Builders of multirotor drones in small workshops, university labs and technical schools need a brushless outrunner motor that turns a 15 to 17 inch propeller directly. They buy it from a catalogue, bolt it to an arm they already have and connect it to an ordinary sensorless speed controller. They fly from dusty ground and in light rain, and they don't open motors between flights. Their screws come from a mixed drawer, so one that is too long must not damage anything inside. Either direction of rotation must be possible without special parts.

The motor sells in the middle of the market: buyers compare prices, but pay for steady running and long life. The maker is a small precision machining shop with one bench for winding and assembly. It can pay for two small dedicated tools and no more.

| Need | Target or limit |
|---|---|
| Yearly volume | 3,000 |
| Supply | 22.2 V, 265 W lasting; controller 40 A |
| Speed | 400 rpm/V; 8,900 rpm unloaded |
| Torque | 0.25 N m lasting, 0.6 N m peak |
| Propeller thrust, away from the arm | 2.5 kgf peak; structure to carry 30 N |
| Diameter about the axis, without leads and their covering | 52 mm at most |
| Length, arm face to the farthest point | 40 mm at most |
| Mass with 300 mm leads | 220 g at most |
| Surrounding air | -20 to 80 °C, dust and light rain |
| Rotor balance | G6.3 at top speed |
| Arm | flat, four M3 screws on a 25 mm circle |
| Propeller | flat hub, four M3 screws on a 12 mm circle, 4 mm centring hole |
| Controller sockets | 3.5 mm bullet |

The designer's answer:

**What the propeller asks of the motor**

Lasting input is 22.2 V × 12 A = 266 W. At 400 rpm/V the ideal torque constant is 60/(2π × 400) = 0.024 N m/A. I count on 0.023, so 0.6 N m and 0.02 N m of drag take about 27 A, inside the controller's 40 A. The thrust pulls the rotor off the arm, so the axial load path must be solid in that direction.

**A short, wide stator**

Torque grows with diameter squared times length. I choose a core 40 mm across and 15 mm high, where 0.6 N m is a shear of 0.6/(2π × 0.02² × 0.015) = 16 kPa at the pole faces. A 30 mm core would need to be 27 mm high, which takes the motor from 36 mm to about 48 mm long. A 46 mm core could be 11.3 mm high, but with the same rotor wall and lead outlet it comes to 52.8 mm across. Both break the envelope.

**Poles, teeth and the steel round them**

Eighteen teeth face 24 magnets. With 14 poles the frequency would be lower, but each pole would carry more flux and the ring's wall would grow from 0.95 to about 1.6 mm, at the largest radius. The price of 24 poles is 8,900/60 × 12 = 1,780 Hz in the core. I therefore use 0.2 mm sheets of NO20-1200 electrical steel, 75 to a stack. Eddy loss goes with thickness squared, so a 0.35 mm sheet such as M270-35A would triple it.

A tooth 1.8 mm wide at 1.6 T carries 0.043 mWb. Half returns each way through the ring, at 1.5 T or more once leakage is added. The ring works close to saturation to save mass, so its field must be computed before release.

The N45SH magnets are 15 × 3.9 × 1.25 mm. With a 0.02 mm adhesive film they leave a 0.28 mm air gap.

**Eight turns in delta**

Each phase has six coils of eight turns. 48 turns × 0.043 mWb × 12 pole pairs is 0.0248 V per rad/s, or about 385 rpm/V. Seven turns would give 440, so eight is the nearer whole number. A star connection would want 4.6 turns of 1.3 mm wire, which is not a whole number and is stiffer to wind. In delta, 1 mm wire passes the slot mouth, which is 1.4 mm wide once coated. The turns lie in two layers.

**Closed to rain, cooled through the metal**

A vented cap would cool the coils directly, but would also draw in dust and rain. I close the cap and make all threaded holes blind. Rubbing seals would cost torque and wear, so a lip on the base reaches 0.4 mm into the ring with 0.4 mm of radial gap. Water that gets past runs into the lead channel and leaves through two 2.5 mm drains, whose outlet stands 0.8 mm off the arm.

Heat goes from the core into the aluminium column and base. I estimate 13 W in the core and 7 W in hot copper at 12 A. At an estimated 2.5 K/W in the propeller's wash, that is 50 K, so about 130 °C in 80 °C air. Grooves 1.2 mm deep in base and cap add surface.

**Thrust through one bearing, preload from a spring**

Two shielded 686ZZ bearings, 6 × 13 × 5 mm, sit in the base 15.4 mm apart between centres. The column's wall is 1.5 mm at the front seat. Thrust goes from the cap to the shaft's collar, down the shaft to an M3 end screw and thrust washer, and through the rear bearing into a rib in the column.

The screw clamps washer, inner rings and spacer against the cap's hub. At 0.5 N m it pulls with about 0.5/(0.2 × 0.003) = 830 N, far above 30 N.

Shims could set the end play, but each motor would need measuring. Instead, a wave washer pushes the sliding front outer ring with an estimated 12 N, in the direction of the thrust. The rear bearing then sees about 42 N at the limit load.

**Torque that bypasses the shaft**

Torque passes from magnets to ring to cap, and through the four propeller screws. On the ring's bond it is 0.6/0.0215 = 28 N over about 108 mm² of spigot, or 0.26 MPa. The reaction goes from the core through its bond into the column. If that bond fails, a 1.5 mm spring pin at 9 mm radius takes 0.6/0.009 = 67 N.

**Where the two tools go**

The laminations number 225,000 a year and get a progressive die. The grommet gets the mould. Base and cap could be die cast, but that needs two more tools, and their seats would still have to be machined. They are turned and milled from 6061-T6 bar and anodised black. Both bearing seats and the column are cut in one chucking, because the air gap depends on them. The ring is turned from mild steel tube. The shaft is turned from 420 stainless, hardened and ground. The bearing spacer is turned from 6061-T6 and the thrust washer from C360 brass. Bearings, magnets, pins, screws, ferrules and plugs are bought.

**Leads**

Three 18 AWG silicone leads, 300 mm or longer, are soldered to pairs of winding ends in ferrules under the stator. Lined shrink sleeves seal the joints and run into an EPDM grommet in the rim. No cable crosses the rotating joint. The 3.5 mm bullet plugs aren't keyed, because swapping two reverses the motor.

**Assembly and service**

1. Bond the stack, fuse on the epoxy coat, wind the phases, then solder and sleeve the leads and slide on the grommet.
2. Press the shaft into the cap, bond on the ring, then the magnets between the cap's fingers, and balance.
3. Press the key pin and rear bearing into the base. Add spacer, wave washer and front bearing.
4. Bond the stator onto the column, with a sleeve round its pole faces to centre it on the bearings.
5. Lower the rotor in a guide, since the magnets pull hard. Fit washer and end screw from the rear, then the plugs.

With the motor off its arm, removing the end screw releases the rotor. The front bearing slides out; the rear one is bonded, and a burnt winding means a new stator and base, since they are bonded together.

**Check against the brief**

| Target | Verdict |
|---|---|
| 3,000 a year, two tools | tools met: one die, one mould; bench time, at about 12 motors a working day, to be tested |
| Middle price | not costed; parts, both tools and bench time must be priced before release |
| Steady running, long life | to be tested; cogging is estimated at 0.02 N m |
| 22.2 V, 265 W | to be tested for heat; 12 A lasting and 27 A peak are inside the controller's 40 A |
| 400 rpm/V, 8,900 rpm | missed by about 4% in the estimate, 385 rpm/V and 8,550 rpm; the stack must drop to about 72 sheets, unless a test shows less flux |
| 0.25 / 0.6 N m | to be tested; 0.023 × 12 and × 27, less 0.02 of drag, give 0.26 and 0.60 |
| 2.5 kgf, 30 N | met in the clamped load path; bearing life to be tested |
| 52 mm | met: 46.8 mm over the grommet, without the leads and their sleeves |
| 40 mm | met: 36.0 mm to the pin's tip |
| 220 g | expected to be met: nominal 197 g, the sum of the pieces with leads; to be weighed |
| -20 to 80 °C, dust, rain | to be tested |
| G6.3 | to be tested on each rotor; a 0.01 g dab at 17.5 mm corrects 0.18 g mm |
| Arm, propeller, sockets | met: M3 threads on 25 and 12 mm circles, 4 mm pin, 3.5 mm plugs |
| Screws too long | met: they stop in blind holes, with at least 0.7 mm of metal behind |
| Either direction | met: two plugs are swapped |

The weak spots are these:

- Peak torque has no margin. What more current adds, up to the controller's 40 A, must be measured.
- The core's heat depends on the NO20-1200 strip, and its loss at 1,780 Hz must be confirmed.
- The pole faces stay bare and can rust. A thin lacquer that fits the 0.28 mm gap has to be chosen and tested.
- A screw that is too long bottoms out and doesn't clamp, and a propeller or motor that comes loose can hit someone. Arms and propeller hubs differ in thickness, so each motor's pack must hold a leaflet, not made yet, that asks for screws reaching 3 to 4 mm into the 4.5 mm deep threads, with washers to take up any spare. Clamping still depends on the builder following it, so this stays open until buyers are asked whether matched screws should come in the pack.
- The rib backs the rear bearing only in the direction of thrust. A hard push towards the arm overcomes the spring, and then loads that bearing's press fit and bond. The force of a hard landing is still to be worked out and set against them.

design.py (build123d, millimetres) builds the pieces and their assembly, and ends with product, the parts list, where each made piece names the folder of its shop programs. Its other words: bodies: what moves as one, the first standing still; joins: how the copies of a body hold; joints: a tree, each at 0 in the pose drawn; flexible: thin and springy; cables: drawn only; order: each copy with the way it comes from, and how far; show: about six seconds of the product at work; stands: false if it is held, hung or bolted down; mounted: what a wall, door or bench holds; part_of: the larger machine; in_place: wound, tied or threaded where it sits; carries: the load of its use; yearly: how many are made in a year; spec: the ratings, loads, sizes and flows of such a product; drives: what moves each axis; tools: tool points with their payload; tolerances: datums, sizes and fits that matter, by piece.

FILE: design.py
"""Brushless outrunner motor 4015 for multirotor drones: 18 slots, 24 poles, 400 rpm/V, closed cap."""
import math

from build123d import *


VOLTS, TOP_RPM, RATED_TORQUE, PEAK_TORQUE = 22.2, 8900, 0.25, 0.6

# ---- Outside
BODY_D = 45
GROOVE_DEPTH = 1.2  # cooling grooves of cap and base
EDGE = 0.1  # edge break; makes the seam between ring and cap
LEAD_IN = 0.3  # chamfer of seats and spigots
RUNNING_GAP = 0.5  # between the base's rim and the ring

# ---- M3 threads
M3, M3_PITCH, M3_CORE, M3_MOUTH = 3, 0.5, 2.5, 3.4
DRILL_POINT = 140

# ---- Stator core
STATOR_D, STATOR_BORE = 40, 16
SHEET, SHEETS = 0.2, 75  # thin strip for 1780 Hz, with its self-bonding varnish
STACK_H = SHEET * SHEETS  # gauged in the bonding press to +-0.1: a sheet is added or left out
SLOTS = 18
SLOT_ANGLE = 360 / SLOTS
TOOTH_W, TOOTH_ROOT, TOOTH_NECK = 1.8, 11, 19  # width, and where the tooth begins and ends
SHOE_BACK, SLOT_MOUTH, SLOT_R = 19.3, 1.7, 0.3
KEY_D, KEY_L, KEY_WALL = 1.5, 10, 0.3  # spring pin: clocks the stack, and takes the torque if its bond fails
KEY_RADIUS, KEY_ANGLE, KEY_PLAY = 9, 180, 0.3  # under a tooth
COAT, COAT_BORE, COAT_D = 0.15, 21.4, 39.4  # epoxy coat; seat and pole faces stay bare

# ---- Winding: three wires, each on six teeth, in delta
# The wire is enamelled copper of class 200; its enamel lies in the gaps between the turns and isn't drawn
WIRE_D, TURNS, WIRE_PITCH = 1, 8, 1.08  # two layers, which fill 42% of a slot
COIL_START = 11.6  # the first turn, along the tooth
COIL_HALF = TOOTH_W / 2 + COAT + WIRE_PITCH / 2  # the first layer's middle, beside the tooth
OUTER_HALF = COIL_HALF + WIRE_PITCH * math.sin(math.radians(60))  # the second layer lies in the first one's grooves, where the slot is wide
CLIMB = (18.4, 2.3)  # where the wire climbs into the second layer, behind the shoe
OUTER_LEGS = [CLIMB, (COIL_START + 5.5 * WIRE_PITCH, -OUTER_HALF), (COIL_START + 5 * WIRE_PITCH, OUTER_HALF)]
OUTER_LIFT = 0.4  # its end turns cross over those of the first layer
WIRE_BEND = 1.25
JUMPER_H, JUMPER_RADIUS = 2.75, 14  # coil to coil, above the stack
GATHER_X = 13.4  # under the stack, two ends come together for each splice
CROSSING_X = 10.1  # the end of phase A passes behind the other ends

# ---- Rotor ring and magnets
RING_L, RING_BORE = 17, 43.1
POLES = 24
MAGNET_L, MAGNET_W, MAGNET_T = 15, 3.9, 1.25  # the width of least cogging, 0.02 N m; ground to +-0.03
BOND = 0.02  # adhesive film; leaves an air gap of 0.28

# ---- Bearings 686ZZ, with polyurea grease for 160 C
# The end screw clamps both inner rings and the spacer against the cap. The rear outer ring is fixed; the front one slides, and is sprung.
BEARING_BORE, BEARING_D, BEARING_W = 6, 13, 5
INNER_RING_D, OUTER_RING_BORE, BEARING_CHAMFER = 8.2, 8.6, 0.15
RACE_BORE, SHIELD_T = 10.9, 0.5
BALLS, BALL_D, BALL_CIRCLE, BALL_PLAY = 8, 2, 9.5, 0.02
WAVE_BORE, WAVE_D, WAVE_T, WAVES = 11, 12.8, 0.2, 3  # wave washer for a 13 mm bearing seat
WAVE_FREE, WAVE_FITTED = 1.2, 0.8  # about 12 N of preload, the same way as the thrust
LAND_D = 8  # hub and spacer touch the inner rings only
SPACER_BORE, SPACER_D, SPACER_STEP = 6.1, 10.5, 1  # the rib's bore keeps it in line until the shaft comes

# ---- Base; heights from the mounting face
PAD_D, PAD_H = 32, 3  # mounting boss, deep enough for blind holes
HEEL_D, HEEL_H = 41.5, 1.7
BASE_FIN, BASE_GROOVE = 0.9, 1.4
RIM_Z = PAD_H + HEEL_H
RIM_H = RIM_Z + 2 * BASE_FIN + BASE_GROOVE
FLOOR, DISH_D, DISH_R = 6.6, 40.4, 0.5
TROUGH_D, TROUGH_Z = 30.6, 5.2  # room for the second layer's end turns; it drains into the lead channel
LIP_D, LIP_H = RING_BORE - 0.8, RIM_H + 0.9  # stepped gap inside the ring
SHOULDER_D, STACK_Z = 20.8, 9.3  # the stator's stop
COLUMN_D, COLUMN_H = STATOR_BORE - 0.02, 25.3  # h6, with play for adhesive
UNDERCUT_W, UNDERCUT_D = 1, 15.6  # lets the stack seat on its shoulder
REAR_SEAT_D = BEARING_D - 0.01  # light press fit with retaining compound
FRONT_SEAT_D = BEARING_D + 0.01  # about 13 G6: a sliding fit, greased
REAR_BEARING_Z, FRONT_BEARING_Z = 4.7, 20.1
RIB_BORE, RECESS_D, RECESS_H = 11, 13.6, 4.1
MOUNT_CIRCLE, MOUNT_ANGLE = 25, 45  # arm mount, 4 x M3 on a 25 mm circle
MOUNT_THREAD, MOUNT_DRILL = 4.5, 5.3  # blind, so that no screw can reach the winding
WELL_X, WELL_W, WELL_FLOOR, WELL_R = 8.8, 14.4, 2, 2.6  # channel for the winding's ends, splices and grommet
SPOUT_W, SPOUT_Z, SPOUT_R = 17, 0.8, 4.5  # the channel's outside, which stands off the arm
DRAIN_D, DRAIN_X = 2.5, 18  # two holes in the channel's floor, between the splices

# ---- Rotor cap; heights from the shoulder that meets the ring
CAP_LAND, CAP_GROOVE, CAP_FIN, CAP_GROOVES = 1.3, 1, 1, 2
CAP_H, CAP_CHAMFER = 5.5, 0.5
BOSS_D, BOSS_H, BOSS_SLOPE, BOSS_R = 16, 1.3, 60, 0.8
BOSS_FOOT_D = BOSS_D + 2 * BOSS_H / math.tan(math.radians(BOSS_SLOPE))
SEAT_H = CAP_H + BOSS_H
PROP_CIRCLE, PROP_ANGLE = 12, 63  # propeller seat, 4 x M3 on a 12 mm circle
PROP_THREAD, PROP_DRILL = 4.5, 5.3  # blind, so that no water gets in
COLLAR_BORE, COLLAR_SINK, COLLAR_MOUTH = 8, 0.2, 0.2
CAP_WALL, CAP_BORE, CAP_R = 1.5, 40.8, 1
SPIGOT_D, SPIGOT_L = RING_BORE - 0.02, 1.1  # bonded in the ring
FINGER_L, MAGNET_PLAY = 8, 0.1  # fingers guide each magnet over more than half of its length
HUB_D, HUB_BORE, HUB_Z = 18.8, 6.5, 0.3
SKIRT_BORE, SKIRT_L = 16.8, 0.3  # shields the front bearing, 0.8 above the stack; level with the hub's land
PUTTY_D, PUTTY_H, PUTTY_R, PUTTY_RADIUS = 3, 0.6, 0.5, 17.5  # balance compound

# ---- Shaft and retainer
PIN_D, PIN_L, PIN_CHAMFER, PIN_R = 4, 4, 0.3, 0.3  # propeller pilot, 4 h6
COLLAR_D, COLLAR_T = 7.9, 1.2
SHAFT_SEAT_D, SHAFT_SEAT_L = HUB_BORE + 0.03, 5  # press fit in the hub
JOURNAL_D = BEARING_BORE - 0.005  # about 6 g5: a push fit in the inner rings, so that the rotor comes off
RELIEF_W, RELIEF_D = 1, 6.1  # grinding relief under the collar
END_THREAD, END_DRILL = 6.5, 8
WASHER_BORE, WASHER_WEB, WASHER_CUP, WASHER_PLAY = 3.2, 1.5, 1, 0.1
DRAW = 0.4  # between the shaft's end and the cup's floor, so that the screw clamps the inner rings
SCREW_L, HEAD_D, HEAD_H, HEAD_FLAT, SOCKET_AF, SOCKET_DEPTH = 6, 5.7, 1.65, 2.4, 2, 1.1  # ISO 7380 M3

# ---- Leads
LEAD_D, LEAD_H, LEAD_PITCH = 2.2, 4.1, 4  # 18 AWG silicone wire, and where it lies in the base
SPLICE_D, SPLICE_BORE, SPLICE_L, SPLICE_X = 2.5, 2.2, 3.6, 15.4  # ferrule DIN 46228-1 for 2.5 mm2, cut short
SEAL_WALL, SEAL_LAP, SEAL_TAIL = 0.35, 1.5, 7  # the splice's lined sleeve: its lap on the wires, and on the lead out through the grommet
SLEEVE_WALL = 0.25  # on the plugs
GROMMET_FLANGE, GROMMET_EAR, GROMMET_BACK_D = 0.9, 1.2, 39.6  # the splices stop against its back
GROMMET_W, GROMMET_HOLE = WELL_W + 0.3, LEAD_D + 2 * SEAL_WALL - 0.3  # as moulded: tight in the notch and on the sleeved leads
GROMMET_GAP = 0.3  # it stands this much further from the rotor than the base does
GROMMET_H = RIM_H - GROMMET_GAP - WELL_FLOOR
PLUG_D, PLUG_L, PLUG_SLIT, PLUG_SLIT_L = 3.5, 8, 0.4, 6  # 3.5 mm bullet plug
CUP_D, CUP_L, CUP_BORE, CUP_DEPTH, PLUG_SLEEVE_L = 4.2, 5, 2.4, 3.5, 9  # its solder cup
PLUG_X, PLUG_Y, PLUG_PITCH, LOOP_X = 19, 5, 5.5, 38

# ---- Stations along the axis, from the mounting face
RING_Z = RIM_H + RUNNING_GAP
CAP_Z = RING_Z + RING_L
MAGNET_Z = CAP_Z - SPIGOT_L - MAGNET_L
PROP_Z = CAP_Z + SEAT_H
RIB_Z, RIB_TOP = REAR_BEARING_Z + BEARING_W, FRONT_BEARING_Z - WAVE_FITTED
SPACER_L = FRONT_BEARING_Z - RIB_Z
WASHER_Z = REAR_BEARING_Z - WASHER_CUP - WASHER_WEB
SHAFT_Z = REAR_BEARING_Z - WASHER_CUP + DRAW
COLLAR_TOP = PROP_Z - COLLAR_SINK - SHAFT_Z  # on the shaft, from its rear end
COLLAR_UNDER = COLLAR_TOP - COLLAR_T
SHAFT_L = COLLAR_TOP + PIN_L
COLLAR_FLOOR = SEAT_H - COLLAR_SINK - COLLAR_T  # in the cap
CAP_GROOVE_Z = [CAP_LAND + k * (CAP_GROOVE + CAP_FIN) for k in range(CAP_GROOVES)]

ON_BASE = (Align.CENTER, Align.CENTER, Align.MIN)
CORNER = (Align.MIN, Align.MIN)


def polar(radius, angle, z=0):
    return Vector(radius, 0, z).rotate(Axis.Z, angle)


def corners(sketch, *spots):
    """The vertices of a sketch that lie at these spots."""
    return [sketch.vertices().sort_by_distance((x, y, 0))[0] for x, y in spots]


def point_depth(d):
    """The length of a drill's cone."""
    return d / 2 / math.tan(math.radians(DRILL_POINT / 2))


def tapped_hole(thread, drilled):
    """The room of a blind, countersunk M3 hole that goes down from z = 0."""
    with BuildPart() as hole:
        with BuildSketch(Plane.XZ):
            Polygon((0, 0), (0, -drilled - point_depth(M3_CORE)), (M3_CORE / 2, -drilled), (M3_CORE / 2, -thread), (M3 / 2, -thread),
                    (M3 / 2, (M3 - M3_MOUTH) / 2), (M3_MOUTH / 2, 0), align=None)
        revolve(axis=Axis.Z)
    return hole.part


def tube(d, bore, length):
    with BuildPart() as part:
        with BuildSketch():
            Circle(d / 2)
            Circle(bore / 2, mode=Mode.SUBTRACT)
        extrude(amount=length)
    return part.part


def make_base():
    """Finned dish with the bearing column; z = 0 is the mounting face."""
    with BuildPart() as base:
        with BuildSketch(Plane.XZ) as section:
            Polygon((RECESS_D / 2, 0), (PAD_D / 2, 0), (PAD_D / 2, SPOUT_Z), (HEEL_D / 2, SPOUT_Z), (HEEL_D / 2, RIM_Z),
                    (BODY_D / 2, RIM_Z), (BODY_D / 2, RIM_H), (LIP_D / 2, RIM_H), (LIP_D / 2, LIP_H), (DISH_D / 2, LIP_H),
                    (DISH_D / 2, TROUGH_Z), (TROUGH_D / 2, TROUGH_Z), (TROUGH_D / 2, FLOOR),
                    (SHOULDER_D / 2, FLOOR), (SHOULDER_D / 2, STACK_Z), (UNDERCUT_D / 2, STACK_Z), (UNDERCUT_D / 2, STACK_Z + UNDERCUT_W),
                    (COLUMN_D / 2, STACK_Z + UNDERCUT_W), (COLUMN_D / 2, COLUMN_H),
                    (FRONT_SEAT_D / 2, COLUMN_H), (FRONT_SEAT_D / 2, RIB_TOP), (RIB_BORE / 2, RIB_TOP),
                    (RIB_BORE / 2, RIB_Z), (REAR_SEAT_D / 2, RIB_Z),
                    (REAR_SEAT_D / 2, RECESS_H + (RECESS_D - REAR_SEAT_D) / 2), (RECESS_D / 2, RECESS_H), align=None)
            with Locations((BODY_D / 2 - GROOVE_DEPTH, RIM_Z + BASE_FIN)):
                Rectangle(GROOVE_DEPTH, BASE_GROOVE, align=CORNER, mode=Mode.SUBTRACT)
            fillet(corners(section, (DISH_D / 2, TROUGH_Z), (TROUGH_D / 2, TROUGH_Z), (SHOULDER_D / 2, FLOOR)), DISH_R)
            chamfer(corners(section, (RECESS_D / 2, 0), (PAD_D / 2, 0), (HEEL_D / 2, SPOUT_Z), (LIP_D / 2, LIP_H),
                            (COLUMN_D / 2, COLUMN_H), (FRONT_SEAT_D / 2, COLUMN_H)), LEAD_IN)
            chamfer(corners(section, (BODY_D / 2, RIM_Z), (BODY_D / 2, RIM_H)), EDGE)
        revolve(axis=Axis.Z)
        # the heel is cut back round the mounting boss and the spout
        with BuildSketch(mode=Mode.PRIVATE) as foot:
            Circle(PAD_D / 2)
            Rectangle(BODY_D, SPOUT_W, align=(Align.MIN, Align.CENTER))
            fillet(corners(foot, (PAD_D / 2, SPOUT_W / 2), (PAD_D / 2, -SPOUT_W / 2)), SPOUT_R)
        with BuildSketch():
            Circle(BODY_D / 2)
            add(foot.sketch, mode=Mode.SUBTRACT)
        extrude(amount=PAD_H, mode=Mode.SUBTRACT)
        # lead channel and its drains
        with BuildSketch(Plane.XY.offset(WELL_FLOOR)):
            with Locations((WELL_X, 0)):
                RectangleRounded(BODY_D / 2, WELL_W, WELL_R, align=(Align.MIN, Align.CENTER))
        extrude(amount=STACK_Z, mode=Mode.SUBTRACT)
        with Locations((DRAIN_X, 0, WELL_FLOOR)):
            with GridLocations(0, LEAD_PITCH, 1, 2):
                Hole(DRAIN_D / 2, WELL_FLOOR)
        # arm mount and the key pin's hole
        with Locations(Plane.XY.reverse()):
            with PolarLocations(MOUNT_CIRCLE / 2, 4, MOUNT_ANGLE):
                add(tapped_hole(MOUNT_THREAD, MOUNT_DRILL), mode=Mode.SUBTRACT)
        with Locations(Plane(polar(KEY_RADIUS, KEY_ANGLE), z_dir=(0, 0, -1))):
            CounterSinkHole(KEY_D / 2, KEY_D / 2 + LEAD_IN, STACK_Z, 90)
    return base.part


def make_rotor_cap():
    """Closed face with the propeller seat; z = 0 is the shoulder that meets the ring."""
    tip, ceiling, side = -SPIGOT_L - FINGER_L, CAP_H - CAP_WALL, (MAGNET_W + MAGNET_PLAY) / 2
    with BuildPart() as cap:
        with BuildSketch(Plane.XZ) as section:
            Polygon((HUB_BORE / 2, -SKIRT_L), (LAND_D / 2, -SKIRT_L), (LAND_D / 2, HUB_Z),
                    (SKIRT_BORE / 2, HUB_Z), (SKIRT_BORE / 2, -SKIRT_L), (HUB_D / 2, -SKIRT_L),
                    (HUB_D / 2, ceiling), (CAP_BORE / 2, ceiling), (CAP_BORE / 2, tip), (SPIGOT_D / 2, tip), (SPIGOT_D / 2, 0),
                    (BODY_D / 2, 0), (BODY_D / 2, CAP_H), (BOSS_FOOT_D / 2, CAP_H), (BOSS_D / 2, SEAT_H),
                    (COLLAR_BORE / 2, SEAT_H), (COLLAR_BORE / 2, COLLAR_FLOOR), (HUB_BORE / 2, COLLAR_FLOOR), align=None)
            with Locations(*[(BODY_D / 2 - GROOVE_DEPTH, z) for z in CAP_GROOVE_Z]):
                Rectangle(GROOVE_DEPTH, CAP_GROOVE, align=CORNER, mode=Mode.SUBTRACT)
            fillet(corners(section, (HUB_D / 2, ceiling), (CAP_BORE / 2, ceiling)), CAP_R)
            fillet(corners(section, (BOSS_FOOT_D / 2, CAP_H)), BOSS_R)
            chamfer(corners(section, (BODY_D / 2, CAP_H)), CAP_CHAMFER)
            chamfer(corners(section, (COLLAR_BORE / 2, SEAT_H)), COLLAR_MOUTH)
            chamfer(corners(section, (SPIGOT_D / 2, tip), (HUB_BORE / 2, COLLAR_FLOOR)), LEAD_IN)
            chamfer(corners(section, (BODY_D / 2, 0)), EDGE)
        revolve(axis=Axis.Z)
        # a pocket with a flared mouth for each magnet leaves the fingers
        with BuildPart(mode=Mode.PRIVATE) as pocket:
            with BuildSketch(Plane.YZ.offset(STATOR_D / 2)):
                half = [(side, -SPIGOT_L), (side, tip + LEAD_IN), (side + LEAD_IN, tip)]
                Polygon(*[(-y, z) for y, z in half[::-1]], *half, align=None)
            extrude(amount=(BODY_D - STATOR_D) / 2)
        with PolarLocations(0, POLES):
            add(pocket.part, mode=Mode.SUBTRACT)
        with Locations((0, 0, SEAT_H)):
            with PolarLocations(PROP_CIRCLE / 2, 4):
                add(tapped_hole(PROP_THREAD, PROP_DRILL), mode=Mode.SUBTRACT)
    return cap.part


def make_rotor_ring():
    """Steel flux ring; both ends are alike."""
    with BuildPart() as ring:
        with BuildSketch(Plane.XZ) as section:
            with Locations((RING_BORE / 2, 0)):
                Rectangle((BODY_D - RING_BORE) / 2, RING_L, align=CORNER)
            chamfer(section.vertices().group_by(Axis.X)[-1], EDGE)
            chamfer(section.vertices().group_by(Axis.X)[0], LEAD_IN)
        revolve(axis=Axis.Z)
    return ring.part


def make_shaft():
    """Its collar holds the cap against the thrust; z = 0 is the rear end."""
    seat_end, relief = COLLAR_UNDER - SHAFT_SEAT_L, COLLAR_UNDER - RELIEF_W
    with BuildPart() as shaft:
        with BuildSketch(Plane.XZ) as section:
            Polygon((0, 0), (JOURNAL_D / 2, 0), (JOURNAL_D / 2, seat_end), (SHAFT_SEAT_D / 2, seat_end + 2 * LEAD_IN),
                    (SHAFT_SEAT_D / 2, relief), (RELIEF_D / 2, relief), (RELIEF_D / 2, COLLAR_UNDER), (COLLAR_D / 2, COLLAR_UNDER),
                    (COLLAR_D / 2, COLLAR_TOP), (PIN_D / 2, COLLAR_TOP), (PIN_D / 2, SHAFT_L), (0, SHAFT_L), align=None)
            fillet(corners(section, (PIN_D / 2, COLLAR_TOP)), PIN_R)
            chamfer(corners(section, (PIN_D / 2, SHAFT_L)), PIN_CHAMFER)
            chamfer(corners(section, (JOURNAL_D / 2, 0)), LEAD_IN)
            chamfer(corners(section, (COLLAR_D / 2, COLLAR_TOP)), EDGE)
        revolve(axis=Axis.Z)
        add(tapped_hole(END_THREAD, END_DRILL), rotation=(180, 0, 0), mode=Mode.SUBTRACT)
    return shaft.part


def make_thrust_washer():
    """Its cup is centred on the shaft's end; its rim clamps the rear bearing's inner ring."""
    cup = BEARING_BORE + WASHER_PLAY
    with BuildPart() as washer:
        with BuildSketch(Plane.XZ) as section:
            Polygon((WASHER_BORE / 2, 0), (INNER_RING_D / 2, 0), (INNER_RING_D / 2, WASHER_WEB + WASHER_CUP),
                    (cup / 2, WASHER_WEB + WASHER_CUP), (cup / 2, WASHER_WEB), (WASHER_BORE / 2, WASHER_WEB), align=None)
            chamfer(section.vertices().group_by(Axis.X)[-1], EDGE)
        revolve(axis=Axis.Z)
    return washer.part


def make_bearing_spacer():
    """Between the two inner rings; both ends are alike."""
    half = [(SPACER_BORE / 2, 0), (LAND_D / 2, 0), (LAND_D / 2, SPACER_STEP), (SPACER_D / 2, SPACER_STEP)]
    with BuildPart() as spacer:
        with BuildSketch(Plane.XZ) as section:
            Polygon(*half, *[(r, SPACER_L - z) for r, z in half[::-1]], align=None)
            chamfer(section.vertices().group_by(Axis.X)[0] + section.vertices().group_by(Axis.X)[-1], LEAD_IN)
        revolve(axis=Axis.Z)
    return spacer.part


def slot_outline():
    """Corners (x, y, radius) of a slot between two teeth, with its middle along +x."""
    def beside_tooth(along, across):
        return Vector(along, -across).rotate(Axis.Z, SLOT_ANGLE / 2)

    root, neck = beside_tooth(TOOTH_ROOT, TOOTH_W / 2), beside_tooth(TOOTH_NECK, TOOTH_W / 2)
    half = [(root.X, root.Y, SLOT_R), (neck.X, neck.Y, SLOT_R), (SHOE_BACK, SLOT_MOUTH / 2, SLOT_R), (STATOR_D / 2 + SLOT_R + SHEET, SLOT_MOUTH / 2, SLOT_R)]
    return [(x, -y, r) for x, y, r in half] + half[::-1]


def core_outline(grow=0):
    """The toothed disc, with a tooth on +x and its slots narrowed by grow."""
    with BuildSketch() as slot:
        Polygon(*[(x, y) for x, y, _ in slot_outline()], align=None)
        fillet(slot.vertices(), SLOT_R)
        if grow:
            offset(amount=-grow)
    with BuildSketch() as disc:
        Circle(STATOR_D / 2)
        with PolarLocations(0, SLOTS, SLOT_ANGLE / 2):
            add(slot.sketch, mode=Mode.SUBTRACT)
    return disc.sketch


def make_lamination():
    """One sheet of the stator core, with the notch for the key pin."""
    with BuildPart() as sheet:
        with BuildSketch():
            add(core_outline())
            Circle(STATOR_BORE / 2, mode=Mode.SUBTRACT)
            with Locations(polar(KEY_RADIUS - KEY_D / 2, KEY_ANGLE)):
                SlotCenterToCenter(KEY_D, KEY_D + KEY_PLAY, rotation=KEY_ANGLE, mode=Mode.SUBTRACT)
        extrude(amount=SHEET)
    return sheet.part


def make_core_insulation():
    """Epoxy coat in the slots and on both ends of the stack; z = 0 is the stack's underside."""
    with BuildPart() as coat:
        with BuildSketch(Plane.XY.offset(-COAT)):
            add(core_outline(COAT))
            Circle(COAT_D / 2, mode=Mode.INTERSECT)
            Circle(COAT_BORE / 2, mode=Mode.SUBTRACT)
        extrude(amount=STACK_H + 2 * COAT)
        extrude(core_outline(), amount=STACK_H, dir=(0, 0, 1), mode=Mode.SUBTRACT)
    return coat.part


def splice_start(lead):
    """The inner end of the splice of lead 0, 1 or 2, on the base."""
    return Vector(SPLICE_X, (lead - 1) * LEAD_PITCH, LEAD_H)


def winding_path(phase):
    """The wire of phase 0, 1 or 2: from its own splice round six teeth to the splice of the phase before it, which closes the delta."""
    def at(spot, z):
        return Vector(spot.X, spot.Y, z)

    def turn_height(k):
        """Where leg k of a coil ends: odd legs run up, even ones down."""
        lift = OUTER_LIFT if len(first_layer) - 1 <= k < len(coil) - 1 else 0
        return STACK_H + lift if k % 2 else -lift

    first_layer = [(COIL_START + k * WIRE_PITCH / 2, COIL_HALF if k % 2 else -COIL_HALF) for k in range(2 * TURNS - len(OUTER_LEGS))]
    coil = first_layer + OUTER_LEGS
    teeth = [(phase - 1 + 3 * k) * SLOT_ANGLE for k in range(SLOTS // 3)]
    legs = [(tooth, k, Vector(leg).rotate(Axis.Z, tooth)) for tooth in teeth for k, leg in enumerate(coil)]
    legs = legs[1:] + legs[:1]  # the wire comes all the way round, and goes down beside its first tooth
    first, last = legs[0][2], legs[-1][2]
    own, other = splice_start(phase), splice_start((phase - 1) % 3)
    low, high = (LEAD_H - STACK_Z + side * (SPLICE_BORE - WIRE_D) / 2 for side in (-1, 1))
    jumper, splice_end = STACK_H + JUMPER_H, SPLICE_X + SPLICE_L
    with BuildLine() as wire:
        FilletPolyline((splice_end, own.Y, high), (GATHER_X, own.Y, high), at(first, high), at(first, 0), radius=WIRE_BEND)
        for (tooth, k, here), (next_tooth, _, there) in zip(legs, legs[1:]):
            start, end = turn_height(k - 1), turn_height(k)
            Line(at(here, start), at(here, end))
            if tooth == next_tooth:
                TangentArc(at(here, end), at(there, end), tangent=(0, 0, end - start))
            else:
                knee = polar(JUMPER_RADIUS, tooth + 1.5 * SLOT_ANGLE, jumper)
                FilletPolyline(at(here, end), at(here, jumper), knee, at(there, jumper), at(there, end), radius=WIRE_BEND)
        FilletPolyline(at(last, STACK_H), at(last, low), (GATHER_X if phase else CROSSING_X, other.Y, low), (splice_end, other.Y, low), radius=WIRE_BEND)
    return wire.wire()


def make_winding(phase):
    """Six coils and their jumpers in one wire; z = 0 is the stack's underside."""
    path = winding_path(phase)
    with BuildPart() as winding:
        with BuildSketch(Plane(path @ 0, z_dir=path % 0)):
            Circle(WIRE_D / 2)
        sweep(path=path, clean=False)
    return winding.part


def make_phase_a_winding():
    return make_winding(0)


def make_phase_b_winding():
    return make_winding(1)


def make_phase_c_winding():
    return make_winding(2)


def make_grommet():
    """Fills the notch in the base's rim and grips the three leads; z = 0 is the channel's floor."""
    flange_w, ear_z, top = WELL_W + 2 * GROMMET_EAR, TROUGH_Z + DISH_R - WELL_FLOOR, LIP_H - GROMMET_GAP - WELL_FLOOR

    def arc_block(inner_d, outer_d, width, z):
        with BuildSketch(Plane.XY.offset(z)) as block:
            Circle(outer_d / 2)
            Circle(inner_d / 2, mode=Mode.SUBTRACT)
            Rectangle(BODY_D, width, align=(Align.MIN, Align.CENTER), mode=Mode.INTERSECT)
        return block.sketch

    with BuildPart() as grommet:
        extrude(arc_block(GROMMET_BACK_D, BODY_D, GROMMET_W, 0), amount=GROMMET_H)
        extrude(arc_block(BODY_D, BODY_D + 2 * GROMMET_FLANGE, flange_w, 0), amount=GROMMET_H)
        # the base's lip runs on across it
        extrude(arc_block(GROMMET_BACK_D, LIP_D - 2 * GROMMET_GAP, GROMMET_W, 0), amount=top)
        # two ears hook behind the rim
        with BuildSketch(Plane.XY.offset(ear_z)):
            add(arc_block(DISH_D - 2 * GROMMET_FLANGE, DISH_D, flange_w, 0))
            Rectangle(BODY_D, WELL_W - 2 * GROMMET_FLANGE, mode=Mode.SUBTRACT)
        extrude(amount=top - ear_z)
        with BuildSketch(Plane.YZ):
            with Locations((0, LEAD_H - WELL_FLOOR)):
                with GridLocations(LEAD_PITCH, 0, 3, 1):
                    Circle(GROMMET_HOLE / 2)
        extrude(amount=BODY_D, mode=Mode.SUBTRACT)
    return grommet.part


def make_magnet():
    """Arc segment, magnetised through its thickness; it lies on +x, about the ring's axis."""
    with BuildPart() as magnet:
        with BuildSketch():
            Circle(RING_BORE / 2 - BOND)
            Circle(RING_BORE / 2 - BOND - MAGNET_T, mode=Mode.SUBTRACT)
            Rectangle(BODY_D, MAGNET_W, align=(Align.MIN, Align.CENTER), mode=Mode.INTERSECT)
        extrude(amount=MAGNET_L)
    return magnet.part


def make_bearing_inner_ring():
    """With its raceway."""
    with BuildPart() as ring:
        with BuildSketch(Plane.XZ):
            with Locations((BEARING_BORE / 2, 0)):
                Rectangle((INNER_RING_D - BEARING_BORE) / 2, BEARING_W, align=CORNER)
            with Locations((BALL_CIRCLE / 2, BEARING_W / 2)):
                Circle(BALL_D / 2 + BALL_PLAY, mode=Mode.SUBTRACT)
        revolve(axis=Axis.Z)
    return ring.part


def make_bearing_outer_ring():
    """With its shields and balls."""
    # the balls are drawn in one with this ring, and without their cage
    with BuildPart() as ring:
        with BuildSketch(Plane.XZ) as section:
            with Locations((OUTER_RING_BORE / 2, 0)):
                Rectangle((BEARING_D - OUTER_RING_BORE) / 2, BEARING_W, align=CORNER)
            chamfer(section.vertices().group_by(Axis.X)[-1], BEARING_CHAMFER)
            with Locations((OUTER_RING_BORE / 2, SHIELD_T)):
                Rectangle((RACE_BORE - OUTER_RING_BORE) / 2, BEARING_W - 2 * SHIELD_T, align=CORNER, mode=Mode.SUBTRACT)
        revolve(axis=Axis.Z)
        with Locations((0, 0, BEARING_W / 2)):
            with PolarLocations(BALL_CIRCLE / 2, BALLS):
                Sphere(BALL_D / 2)
    return ring.part


def make_wave_washer():
    """At its free height, about z = 0; the rib and the front bearing's outer ring press it flatter."""
    def wave(d):
        rise, step = (WAVE_FREE - WAVE_T) / 2, 10
        return Edge.make_spline([polar(d / 2, a, rise * math.cos(math.radians(WAVES * a)) - WAVE_T / 2) for a in range(0, 360, step)], periodic=True)

    with BuildPart() as washer:
        extrude(Face.make_surface_from_curves(wave(WAVE_BORE), wave(WAVE_D)), amount=WAVE_T, dir=(0, 0, 1))
    return washer.part


def make_end_screw():
    """ISO 7380 M3."""
    with BuildPart() as screw:
        with BuildSketch(Plane.XZ):
            with BuildLine():
                Polyline((HEAD_FLAT / 2, HEAD_H), (0, HEAD_H), (0, -SCREW_L), (M3_CORE / 2, -SCREW_L), (M3 / 2, LEAD_IN - SCREW_L),
                         (M3 / 2, 0), (HEAD_D / 2, 0), (HEAD_D / 2, LEAD_IN))
                RadiusArc((HEAD_FLAT / 2, HEAD_H), (HEAD_D / 2, LEAD_IN), M3)
            make_face()
        revolve(axis=Axis.Z)
        with BuildSketch(Plane.XY.offset(HEAD_H)):
            RegularPolygon(SOCKET_AF / 2, 6, major_radius=False)
        extrude(amount=-SOCKET_DEPTH, mode=Mode.SUBTRACT)
    return screw.part


def make_key_pin():
    """ISO 8752 spring pin."""
    with BuildPart() as pin:
        add(tube(KEY_D, KEY_D - 2 * KEY_WALL, KEY_L))
        chamfer(pin.edges().filter_by(GeomType.CIRCLE).group_by(SortBy.RADIUS)[-1], KEY_WALL / 2)
        Box(KEY_D, KEY_WALL, KEY_L, align=(Align.MIN, Align.CENTER, Align.MIN), mode=Mode.SUBTRACT)
    return pin.part


def make_splice():
    """Two winding ends and the strands of one lead are soldered in it."""
    return tube(SPLICE_D, SPLICE_BORE, SPLICE_L)


def make_splice_sleeve():
    """Shrunk over the splice and down onto the lead; its lining melts and seals round the two wires. z = 0 as on the splice."""
    inside = [(SPLICE_D / 2, -SEAL_LAP), (SPLICE_D / 2, SPLICE_L), (LEAD_D / 2, SPLICE_L + SEAL_WALL), (LEAD_D / 2, SPLICE_L + SEAL_TAIL)]
    with BuildPart() as sleeve:
        with BuildSketch(Plane.XZ):
            Polygon(*[(r + SEAL_WALL, z) for r, z in inside], *inside[::-1], align=None)
        revolve(axis=Axis.Z)
    return sleeve.part


def make_bullet_plug():
    """z = 0 is the mouth of its solder cup."""
    tip = CUP_L + PLUG_L
    with BuildPart() as plug:
        with BuildSketch(Plane.XZ) as section:
            Polygon((CUP_BORE / 2, 0), (CUP_D / 2, 0), (CUP_D / 2, CUP_L), (PLUG_D / 2, CUP_L), (PLUG_D / 2, tip), (0, tip),
                    (0, CUP_DEPTH), (CUP_BORE / 2, CUP_DEPTH), align=None)
            fillet(corners(section, (PLUG_D / 2, tip)), PLUG_D / 3)
        revolve(axis=Axis.Z)
        # crossed slits make the contact springy
        with BuildSketch(Plane.XY.offset(tip)):
            Rectangle(PLUG_D, PLUG_SLIT)
            Rectangle(PLUG_SLIT, PLUG_D)
        extrude(amount=-PLUG_SLIT_L, mode=Mode.SUBTRACT)
    return plug.part


def make_plug_sleeve():
    """Shrunk over the solder cup and down onto the lead; z = 0 as on the plug."""
    tail, neck = CUP_L - PLUG_SLEEVE_L, (LEAD_D - CUP_D)
    inside = [(LEAD_D / 2, tail), (LEAD_D / 2, neck), (CUP_D / 2, 0), (CUP_D / 2, CUP_L)]
    with BuildPart() as sleeve:
        with BuildSketch(Plane.XZ):
            Polygon(*[(r + SLEEVE_WALL, z) for r, z in inside], *inside[::-1], align=None)
        revolve(axis=Axis.Z)
    return sleeve.part


def make_balance_compound():
    """A dab on the cap's ceiling, where the balancing machine asks for it."""
    with BuildPart() as dab:
        Cylinder(PUTTY_D / 2, PUTTY_H, align=ON_BASE)
        fillet(dab.edges().sort_by(Axis.Z)[0], PUTTY_R)
    return dab.part


MOTOR = Location((0, 0, BODY_D / 2), (90, 0, 0))
AXIS = [0, -1, 0]
PLUG_HEIGHT = CUP_D / 2 + SLEEVE_WALL


def station(z, angle=0):
    """A place on the motor's axis, z from the mounting face."""
    return MOTOR * Location((0, 0, z), (0, 0, angle))


def spot(x, y, z):
    """A point of the base, in the product's frame."""
    return list((MOTOR * Location((x, y, z))).position)


def splice_place(lead):
    return MOTOR * Location(splice_start(lead), (0, 90, 0))


def plug_place(lead):
    return Location((PLUG_X, PLUG_Y + lead * PLUG_PITCH, PLUG_HEIGHT), (0, -90, 0))


def lead_way(lead):
    """From the splice through the grommet to the plug's solder cup."""
    x, y, z = splice_start(lead)
    outlet, cup = Vector(spot(BODY_D / 2 + 2 * LEAD_D, y, z)), plug_place(lead).position
    bight = Vector(LOOP_X + lead * LEAD_PITCH, (outlet.Y + cup.Y) / 2, (outlet.Z + cup.Z) / 2)
    way = [(spot(x + SPLICE_L, y, z), (1, 0, 0)), (outlet, (1, 0, 0)), (bight, Vector(0, cup.Y - outlet.Y, cup.Z - outlet.Z).normalized()),
           ((outlet.X, cup.Y, cup.Z), (-1, 0, 0)), ((cup.X - CUP_DEPTH, cup.Y, cup.Z), (-1, 0, 0))]
    return [["stator", list(point), list(heading)] for point, heading in way]


def copies(piece, count):
    return [f"{piece}-{n}" for n in range(1, count + 1)]


if __name__ == "__main__":
    lamination, magnet = make_lamination(), make_magnet()
    inner_ring, outer_ring = make_bearing_inner_ring(), make_bearing_outer_ring()
    splice, splice_sleeve, plug, plug_sleeve = make_splice(), make_splice_sleeve(), make_bullet_plug(), make_plug_sleeve()
    bearing_places = [station(REAR_BEARING_Z), station(FRONT_BEARING_Z)]
    pole_places = [station(MAGNET_Z, PROP_ANGLE + k * 360 / POLES) for k in range(POLES)]
    assembly = Compound(children=[
        station(0) * make_base(),  # Base-1
        station(STACK_Z - KEY_L / 2, KEY_ANGLE) * Location((KEY_RADIUS, 0, 0)) * make_key_pin(),  # Key pin-1
        *[station(STACK_Z + k * SHEET) * lamination for k in range(SHEETS)],  # Stator lamination
        station(STACK_Z) * make_core_insulation(),  # Core insulation-1
        station(STACK_Z) * make_phase_a_winding(),  # Phase A winding-1
        station(STACK_Z) * make_phase_b_winding(),  # Phase B winding-1
        station(STACK_Z) * make_phase_c_winding(),  # Phase C winding-1
        *[splice_place(k) * splice for k in range(3)],  # Splice
        *[splice_place(k) * splice_sleeve for k in range(3)],  # Splice sleeve
        station(WELL_FLOOR) * make_grommet(),  # Grommet-1
        *[plug_place(k) * plug for k in range(3)],  # Bullet plug
        *[plug_place(k) * plug_sleeve for k in range(3)],  # Plug sleeve
        *[place * outer_ring for place in bearing_places],  # Bearing outer ring
        *[place * inner_ring for place in bearing_places],  # Bearing inner ring
        station(CAP_Z, PROP_ANGLE) * make_rotor_cap(),  # Rotor cap-1
        station(RING_Z) * make_rotor_ring(),  # Rotor ring-1
        *[place * magnet for place in pole_places[0::2]],  # North magnet
        *[place * magnet for place in pole_places[1::2]],  # South magnet
        station(CAP_Z + CAP_H - CAP_WALL - PUTTY_H) * Location((PUTTY_RADIUS, 0, 0)) * make_balance_compound(),  # Balance compound-1
        station(SHAFT_Z) * make_shaft(),  # Shaft-1
        station(RIB_Z) * make_bearing_spacer(),  # Bearing spacer-1
        station(RIB_TOP + WAVE_FITTED / 2) * make_wave_washer(),  # Wave washer-1
        station(WASHER_Z) * make_thrust_washer(),  # Thrust washer-1
        station(WASHER_Z) * Location((0, 0, 0), (180, 0, 0)) * make_end_screw(),  # End screw, thread lock-1
    ])

LAMINATIONS = copies("Stator lamination", SHEETS)
WINDINGS = [f"Phase {letter} winding-1" for letter in "ABC"]
MAGNETS = copies("North magnet", POLES // 2) + copies("South magnet", POLES // 2)
SCREW = "End screw, thread lock-1"
FRONT, REAR, SIDE = AXIS, [0, 1, 0], [1, 0, 0]

product = {
    "name": "Brushless outrunner drone motor 4015",
    "yearly": 3000,
    "pieces": {
        "Base": {"folder": "base", "material": "aluminium 6061-T6", "finish": "#26272c anodised"},
        "Rotor cap": {"folder": "rotor_cap", "material": "aluminium 6061-T6", "finish": "#26272c anodised"},
        "Rotor ring": {"folder": "rotor_ring", "material": "mild steel S235", "finish": "#23272f paint"},
        "Shaft": {"folder": "shaft", "material": "stainless steel 420", "finish": "stainless steel",
                  "threads": [{"male": False, "d": M3, "pitch": M3_PITCH, "from": [0, 0, 0], "to": [0, 0, END_THREAD]}]},
        "Thrust washer": {"folder": "thrust_washer", "material": "brass C360", "finish": "brass"},
        "Bearing spacer": {"folder": "bearing_spacer", "material": "aluminium 6061-T6", "finish": "aluminium"},
        "Stator lamination": {"folder": "stator_lamination", "material": "electrical steel NO20-1200", "finish": "steel"},
        # soft wire while it is wound, and stiff once it is varnished
        **{f"Phase {letter} winding": {"folder": f"phase_{letter.lower()}_winding", "material": "copper", "finish": "copper", "flexible": True}
           for letter in "ABC"},
        "Grommet": {"folder": "grommet", "material": "rubber EPDM", "finish": "black rubber"},
        # only the powder is bought: the coat is sprayed onto the hot stack
        "Core insulation": {"bought": "insulating epoxy resin powder, class H, fused on 0.15 mm", "material": "epoxy resin", "finish": "#3f7d55 paint", "grams": 1.4},
        **{f"{pole.title()} magnet": {"bought": f"NdFeB N45SH arc magnet {MAGNET_L} x {MAGNET_W} x {MAGNET_T}, {pole} inside, nickel plated",
                                      "material": "NdFeB", "finish": "nickel", "grams": 0.55} for pole in ("north", "south")},
        "Bearing outer ring": {"bought": "BEARING 686"},
        "Bearing inner ring": {"bought": "BEARING 686"},
        "Wave washer": {"bought": f"bearing preload wave washer {WAVE_BORE} x {WAVE_D} x {WAVE_T}, {WAVES} waves, free height {WAVE_FREE}",
                        "material": "stainless spring steel 301", "finish": "stainless steel", "grams": 0.05, "flexible": True},
        "End screw, thread lock": {"bought": "ISO7380 M3x6", "finish": "stainless steel"},
        "Key pin": {"bought": "spring pin ISO 8752 1.5 x 10", "material": "stainless spring steel 301", "finish": "stainless steel", "grams": 0.08},
        "Splice": {"bought": f"wire end ferrule DIN 46228-1 for 2.5 mm2, tinned copper, cut to {SPLICE_L}", "material": "copper", "finish": "tin", "grams": 0.04},
        "Splice sleeve": {"bought": "heat-shrink tube 3.2/1, dual wall with a sealing lining, 150 C", "material": "PVDF", "finish": "black plastic", "grams": 0.06},
        "Bullet plug": {"bought": "bullet connector plug 3.5 mm, male, gold plated, 40 A", "material": "brass", "finish": "gold", "grams": 0.8},
        "Plug sleeve": {"bought": "heat-shrink tube 4.8/1.6, thin wall, 135 C", "material": "polyolefin", "finish": "black plastic", "grams": 0.04},
        "Balance compound": {"bought": "filled epoxy balancing putty", "material": "epoxy", "finish": "#3a62b0 plastic", "grams": 0.01},
    },
    "bodies": {
        "stator": ["Base-1"],
        "rotor": ["Rotor cap-1", "Rotor ring-1", *MAGNETS, "Balance compound-1", "Shaft-1", "Bearing spacer-1", "Thrust washer-1", SCREW,
                  *copies("Bearing inner ring", 2)],
    },
    "joins": [
        ["Key pin-1", "Base-1", "press"],
        ["Bearing outer ring-1", "Base-1", "press"],  # with retaining compound for 180 C; the front ring slides, between the wave washer and its balls
        *[[lower, upper, "glue"] for lower, upper in zip(LAMINATIONS, LAMINATIONS[1:])],  # self-bonding varnish
        *[[sheet, "Base-1", "glue"] for sheet in LAMINATIONS[math.ceil(UNDERCUT_W / SHEET):]],  # the same compound on the column
        *[["Core insulation-1", sheet, "glue"] for sheet in (LAMINATIONS[0], LAMINATIONS[-1])],
        *[[winding, "Core insulation-1", "glue"] for winding in WINDINGS],  # wound on, then impregnated with varnish
        *[[WINDINGS[k], f"Splice-{lead + 1}", "solder"] for k in range(3) for lead in (k, (k - 1) % 3)],
        *[[f"Splice sleeve-{n}", f"Splice-{n}", "press"] for n in (1, 2, 3)],  # shrunk on
        *[[f"Plug sleeve-{n}", f"Bullet plug-{n}", "press"] for n in (1, 2, 3)],  # shrunk on
        ["Grommet-1", "Base-1", "glue"],  # primer, and flexible epoxy for 150 C
        ["Shaft-1", "Rotor cap-1", "press"],  # up to its collar
        ["Rotor ring-1", "Rotor cap-1", "glue"],  # the magnets' epoxy, on spigot and shoulder
        *[[magnet, seat, "glue"] for magnet in MAGNETS for seat in ("Rotor ring-1", "Rotor cap-1")],
        ["Balance compound-1", "Rotor cap-1", "glue"],
    ],
    "joints": [{"name": "spin", "type": "hinge", "on": "stator", "moves": "rotor", "at": spot(0, 0, STACK_Z + STACK_H / 2), "axis": AXIS}],
    # At 12 A and top speed the core loses 13 W and the hot copper 7 W: in the propeller's wash the stator runs about 50 K over the air
    "drives": [{"joint": "spin", "by": ["Phase A winding-1", "Rotor ring-1"], "rated": RATED_TORQUE, "peak": PEAK_TORQUE, "speed": TOP_RPM * 360 / 60, "brake": False}],
    "tools": [{"on": "Rotor cap-1", "at": spot(0, 0, PROP_Z), "payload_kg": 2.5}],  # no weight, but the propeller's peak thrust along the axis
    "carries": [{"on": ["Rotor cap-1"], "newtons": 30, "way": AXIS}],
    # One rail: 22.2 V from six lithium cells, through the drone's 40 A sensorless speed controller; 12 A lasting, 27 A peak.
    # Its three outputs reach the delta by plug, 18 AWG lead and splice: lead 1 to the start of A and the end of B,
    # lead 2 to the start of B and the end of C, lead 3 to the start of C and the end of A.
    # The plugs aren't keyed, because swapping two of them is how the motor is reversed.
    # The motor has no board, sensor, brake or stop button: the flight controller disarms the speed controller.
    # The leads are silicone wire, soldered in splice and plug; they are drawn as short tails, and are 300 mm or longer on a drone
    "cables": [{"d": LEAD_D, "finish": "black rubber", "through": lead_way(lead)} for lead in range(3)],
    "order": [
        {"group": "wound stator", "steps": [
            {"put": LAMINATIONS[:1]},
            *[{"put": [sheet], "from": FRONT, "travel": 5} for sheet in LAMINATIONS[1:]],
            {"put": ["Core insulation-1"], "in_place": "poured"},  # sprayed on and fused
            *[{"put": [winding], "in_place": "wound"} for winding in WINDINGS],
            {"put": copies("Splice", 3), "from": SIDE, "travel": 10},  # with the leads
            {"put": copies("Splice sleeve", 3), "from": SIDE, "travel": 15},
            {"put": ["Grommet-1"], "from": SIDE, "travel": 10},  # along the three leads
        ]},
        {"group": "bell", "steps": [
            {"put": ["Rotor cap-1"]},
            {"put": ["Shaft-1"], "from": FRONT, "travel": 30},
            {"put": ["Rotor ring-1"], "from": REAR, "travel": 25},
            {"put": MAGNETS[:POLES // 2], "from": REAR, "travel": 20},
            {"put": MAGNETS[POLES // 2:], "from": REAR, "travel": 20},
            {"put": ["Balance compound-1"], "from": REAR, "travel": 25},
        ]},
        {"put": ["Base-1"]},
        {"put": ["Key pin-1"], "from": REAR, "travel": 15},
        {"put": ["Bearing outer ring-1", "Bearing inner ring-1"], "from": REAR, "travel": 12},
        {"put": ["Bearing spacer-1"], "from": FRONT, "travel": 20},
        {"put": ["Wave washer-1"], "from": FRONT, "travel": 10},
        {"put": ["Bearing outer ring-2", "Bearing inner ring-2"], "from": FRONT, "travel": 10},
        {"put": ["@wound stator"], "from": FRONT, "travel": 25},  # a sleeve round the pole faces centres it on the bearings while the compound cures
        {"put": ["@bell"], "from": FRONT, "travel": 28},  # in a guide: the magnets pull hard
        {"put": ["Thrust washer-1"], "from": REAR, "travel": 8},
        {"put": [SCREW], "from": REAR, "travel": 12},  # 0.5 N m; it draws the wave washer down to its fitted height
        {"put": copies("Bullet plug", 3), "from": [-1, 0, 0], "travel": 15},
        {"put": copies("Plug sleeve", 3), "from": SIDE, "travel": 15},  # they wait on the leads until the plugs are soldered
    ],
    "show": [{"move": {"spin": angle}, "seconds": seconds, "steady": True} for angle, seconds in ((90, 1), (450, 1), (2250, 2.5), (2520, 0.75), (2610, 0.75))],
    "tolerances": {
        "Base": {"general": "ISO 2768-fH", "datums": [[0, MOUNT_CIRCLE / 2, 0], [0, 0, FRONT_BEARING_Z + BEARING_W / 2]],
                 "features": [*[{"at": [0, 0, z + BEARING_W / 2], "size": "JS6", "position": 0.02, "ra": 0.8} for z in (REAR_BEARING_Z, FRONT_BEARING_Z)],
                              {"at": [-COLUMN_D / 2, 0, STACK_Z + STACK_H / 2], "size": "h6", "position": 0.02},
                              *[{"at": [(RIB_BORE + BEARING_D) / 4, 0, z], "place": 0.03} for z in (RIB_Z, RIB_TOP)],
                              {"at": [0, (COLUMN_D + SHOULDER_D) / 4, STACK_Z], "place": 0.05}]},
        "Stator lamination": {"general": "ISO 2768-fH", "datums": [[(STATOR_BORE / 2 + TOOTH_ROOT) / 2, 0, 0], [STATOR_BORE / 2, 0, SHEET / 2]],
                              "features": [{"at": [STATOR_BORE / 2, 0, SHEET / 2], "size": [0, 0.055]},
                                           {"at": [STATOR_D / 2, 0, SHEET / 2], "size": [-0.075, 0], "position": 0.07}]},
        "Bearing spacer": {"general": "ISO 2768-fH", "datums": [[LAND_D / 2 - LEAD_IN, 0, 0], [0, 0, SPACER_L / 2]],
                           "features": [{"at": [0, 0, SPACER_L / 2], "size": "H8"}, {"at": [LAND_D / 2 - LEAD_IN, 0, SPACER_L], "place": 0.02}]},
        "Rotor cap": {"general": "ISO 2768-fH", "datums": [list(polar(PROP_CIRCLE / 2, 45, SEAT_H)), [0, 0, COLLAR_FLOOR / 2]],
                      "features": [{"at": [0, 0, COLLAR_FLOOR / 2], "size": "H6"}, {"at": [SPIGOT_D / 2, 0, -SPIGOT_L / 2], "size": "h6", "position": 0.03},
                                   {"at": [LAND_D / 2 - LEAD_IN, 0, -SKIRT_L], "place": 0.03}]},
        "Rotor ring": {"general": "ISO 2768-fH", "features": [{"at": [RING_BORE / 2, 0, RING_L / 2], "size": "H6"}]},
        "Shaft": {"general": "ISO 2768-fH", "datums": [[JOURNAL_D / 2, 0, SHAFT_L / 2], [COLLAR_D / 2 - LEAD_IN, 0, COLLAR_UNDER]],
                  "features": [{"at": [JOURNAL_D / 2, 0, SHAFT_L / 2], "size": "h5", "ra": 0.4},
                               {"at": [SHAFT_SEAT_D / 2, 0, COLLAR_UNDER - SHAFT_SEAT_L / 2], "size": "h5"}, {"at": [PIN_D / 2, 0, SHAFT_L - PIN_L / 2], "size": "h6"}]},
    },
    "stands": False,
    "mounted": ["Base-1"],
    "part_of": "multirotor drone",
    "spec": {"grams": 197, "volts": VOLTS, "watts": 265, "rpm": TOP_RPM, "celsius": [-20, 80],
             "loads": [{"joint": "spin", "newton_metres": PEAK_TORQUE}],
             "mates": [["Base-1", f"PCD {MOUNT_CIRCLE}"], ["Rotor cap-1", f"PCD {PROP_CIRCLE}"]]},
}
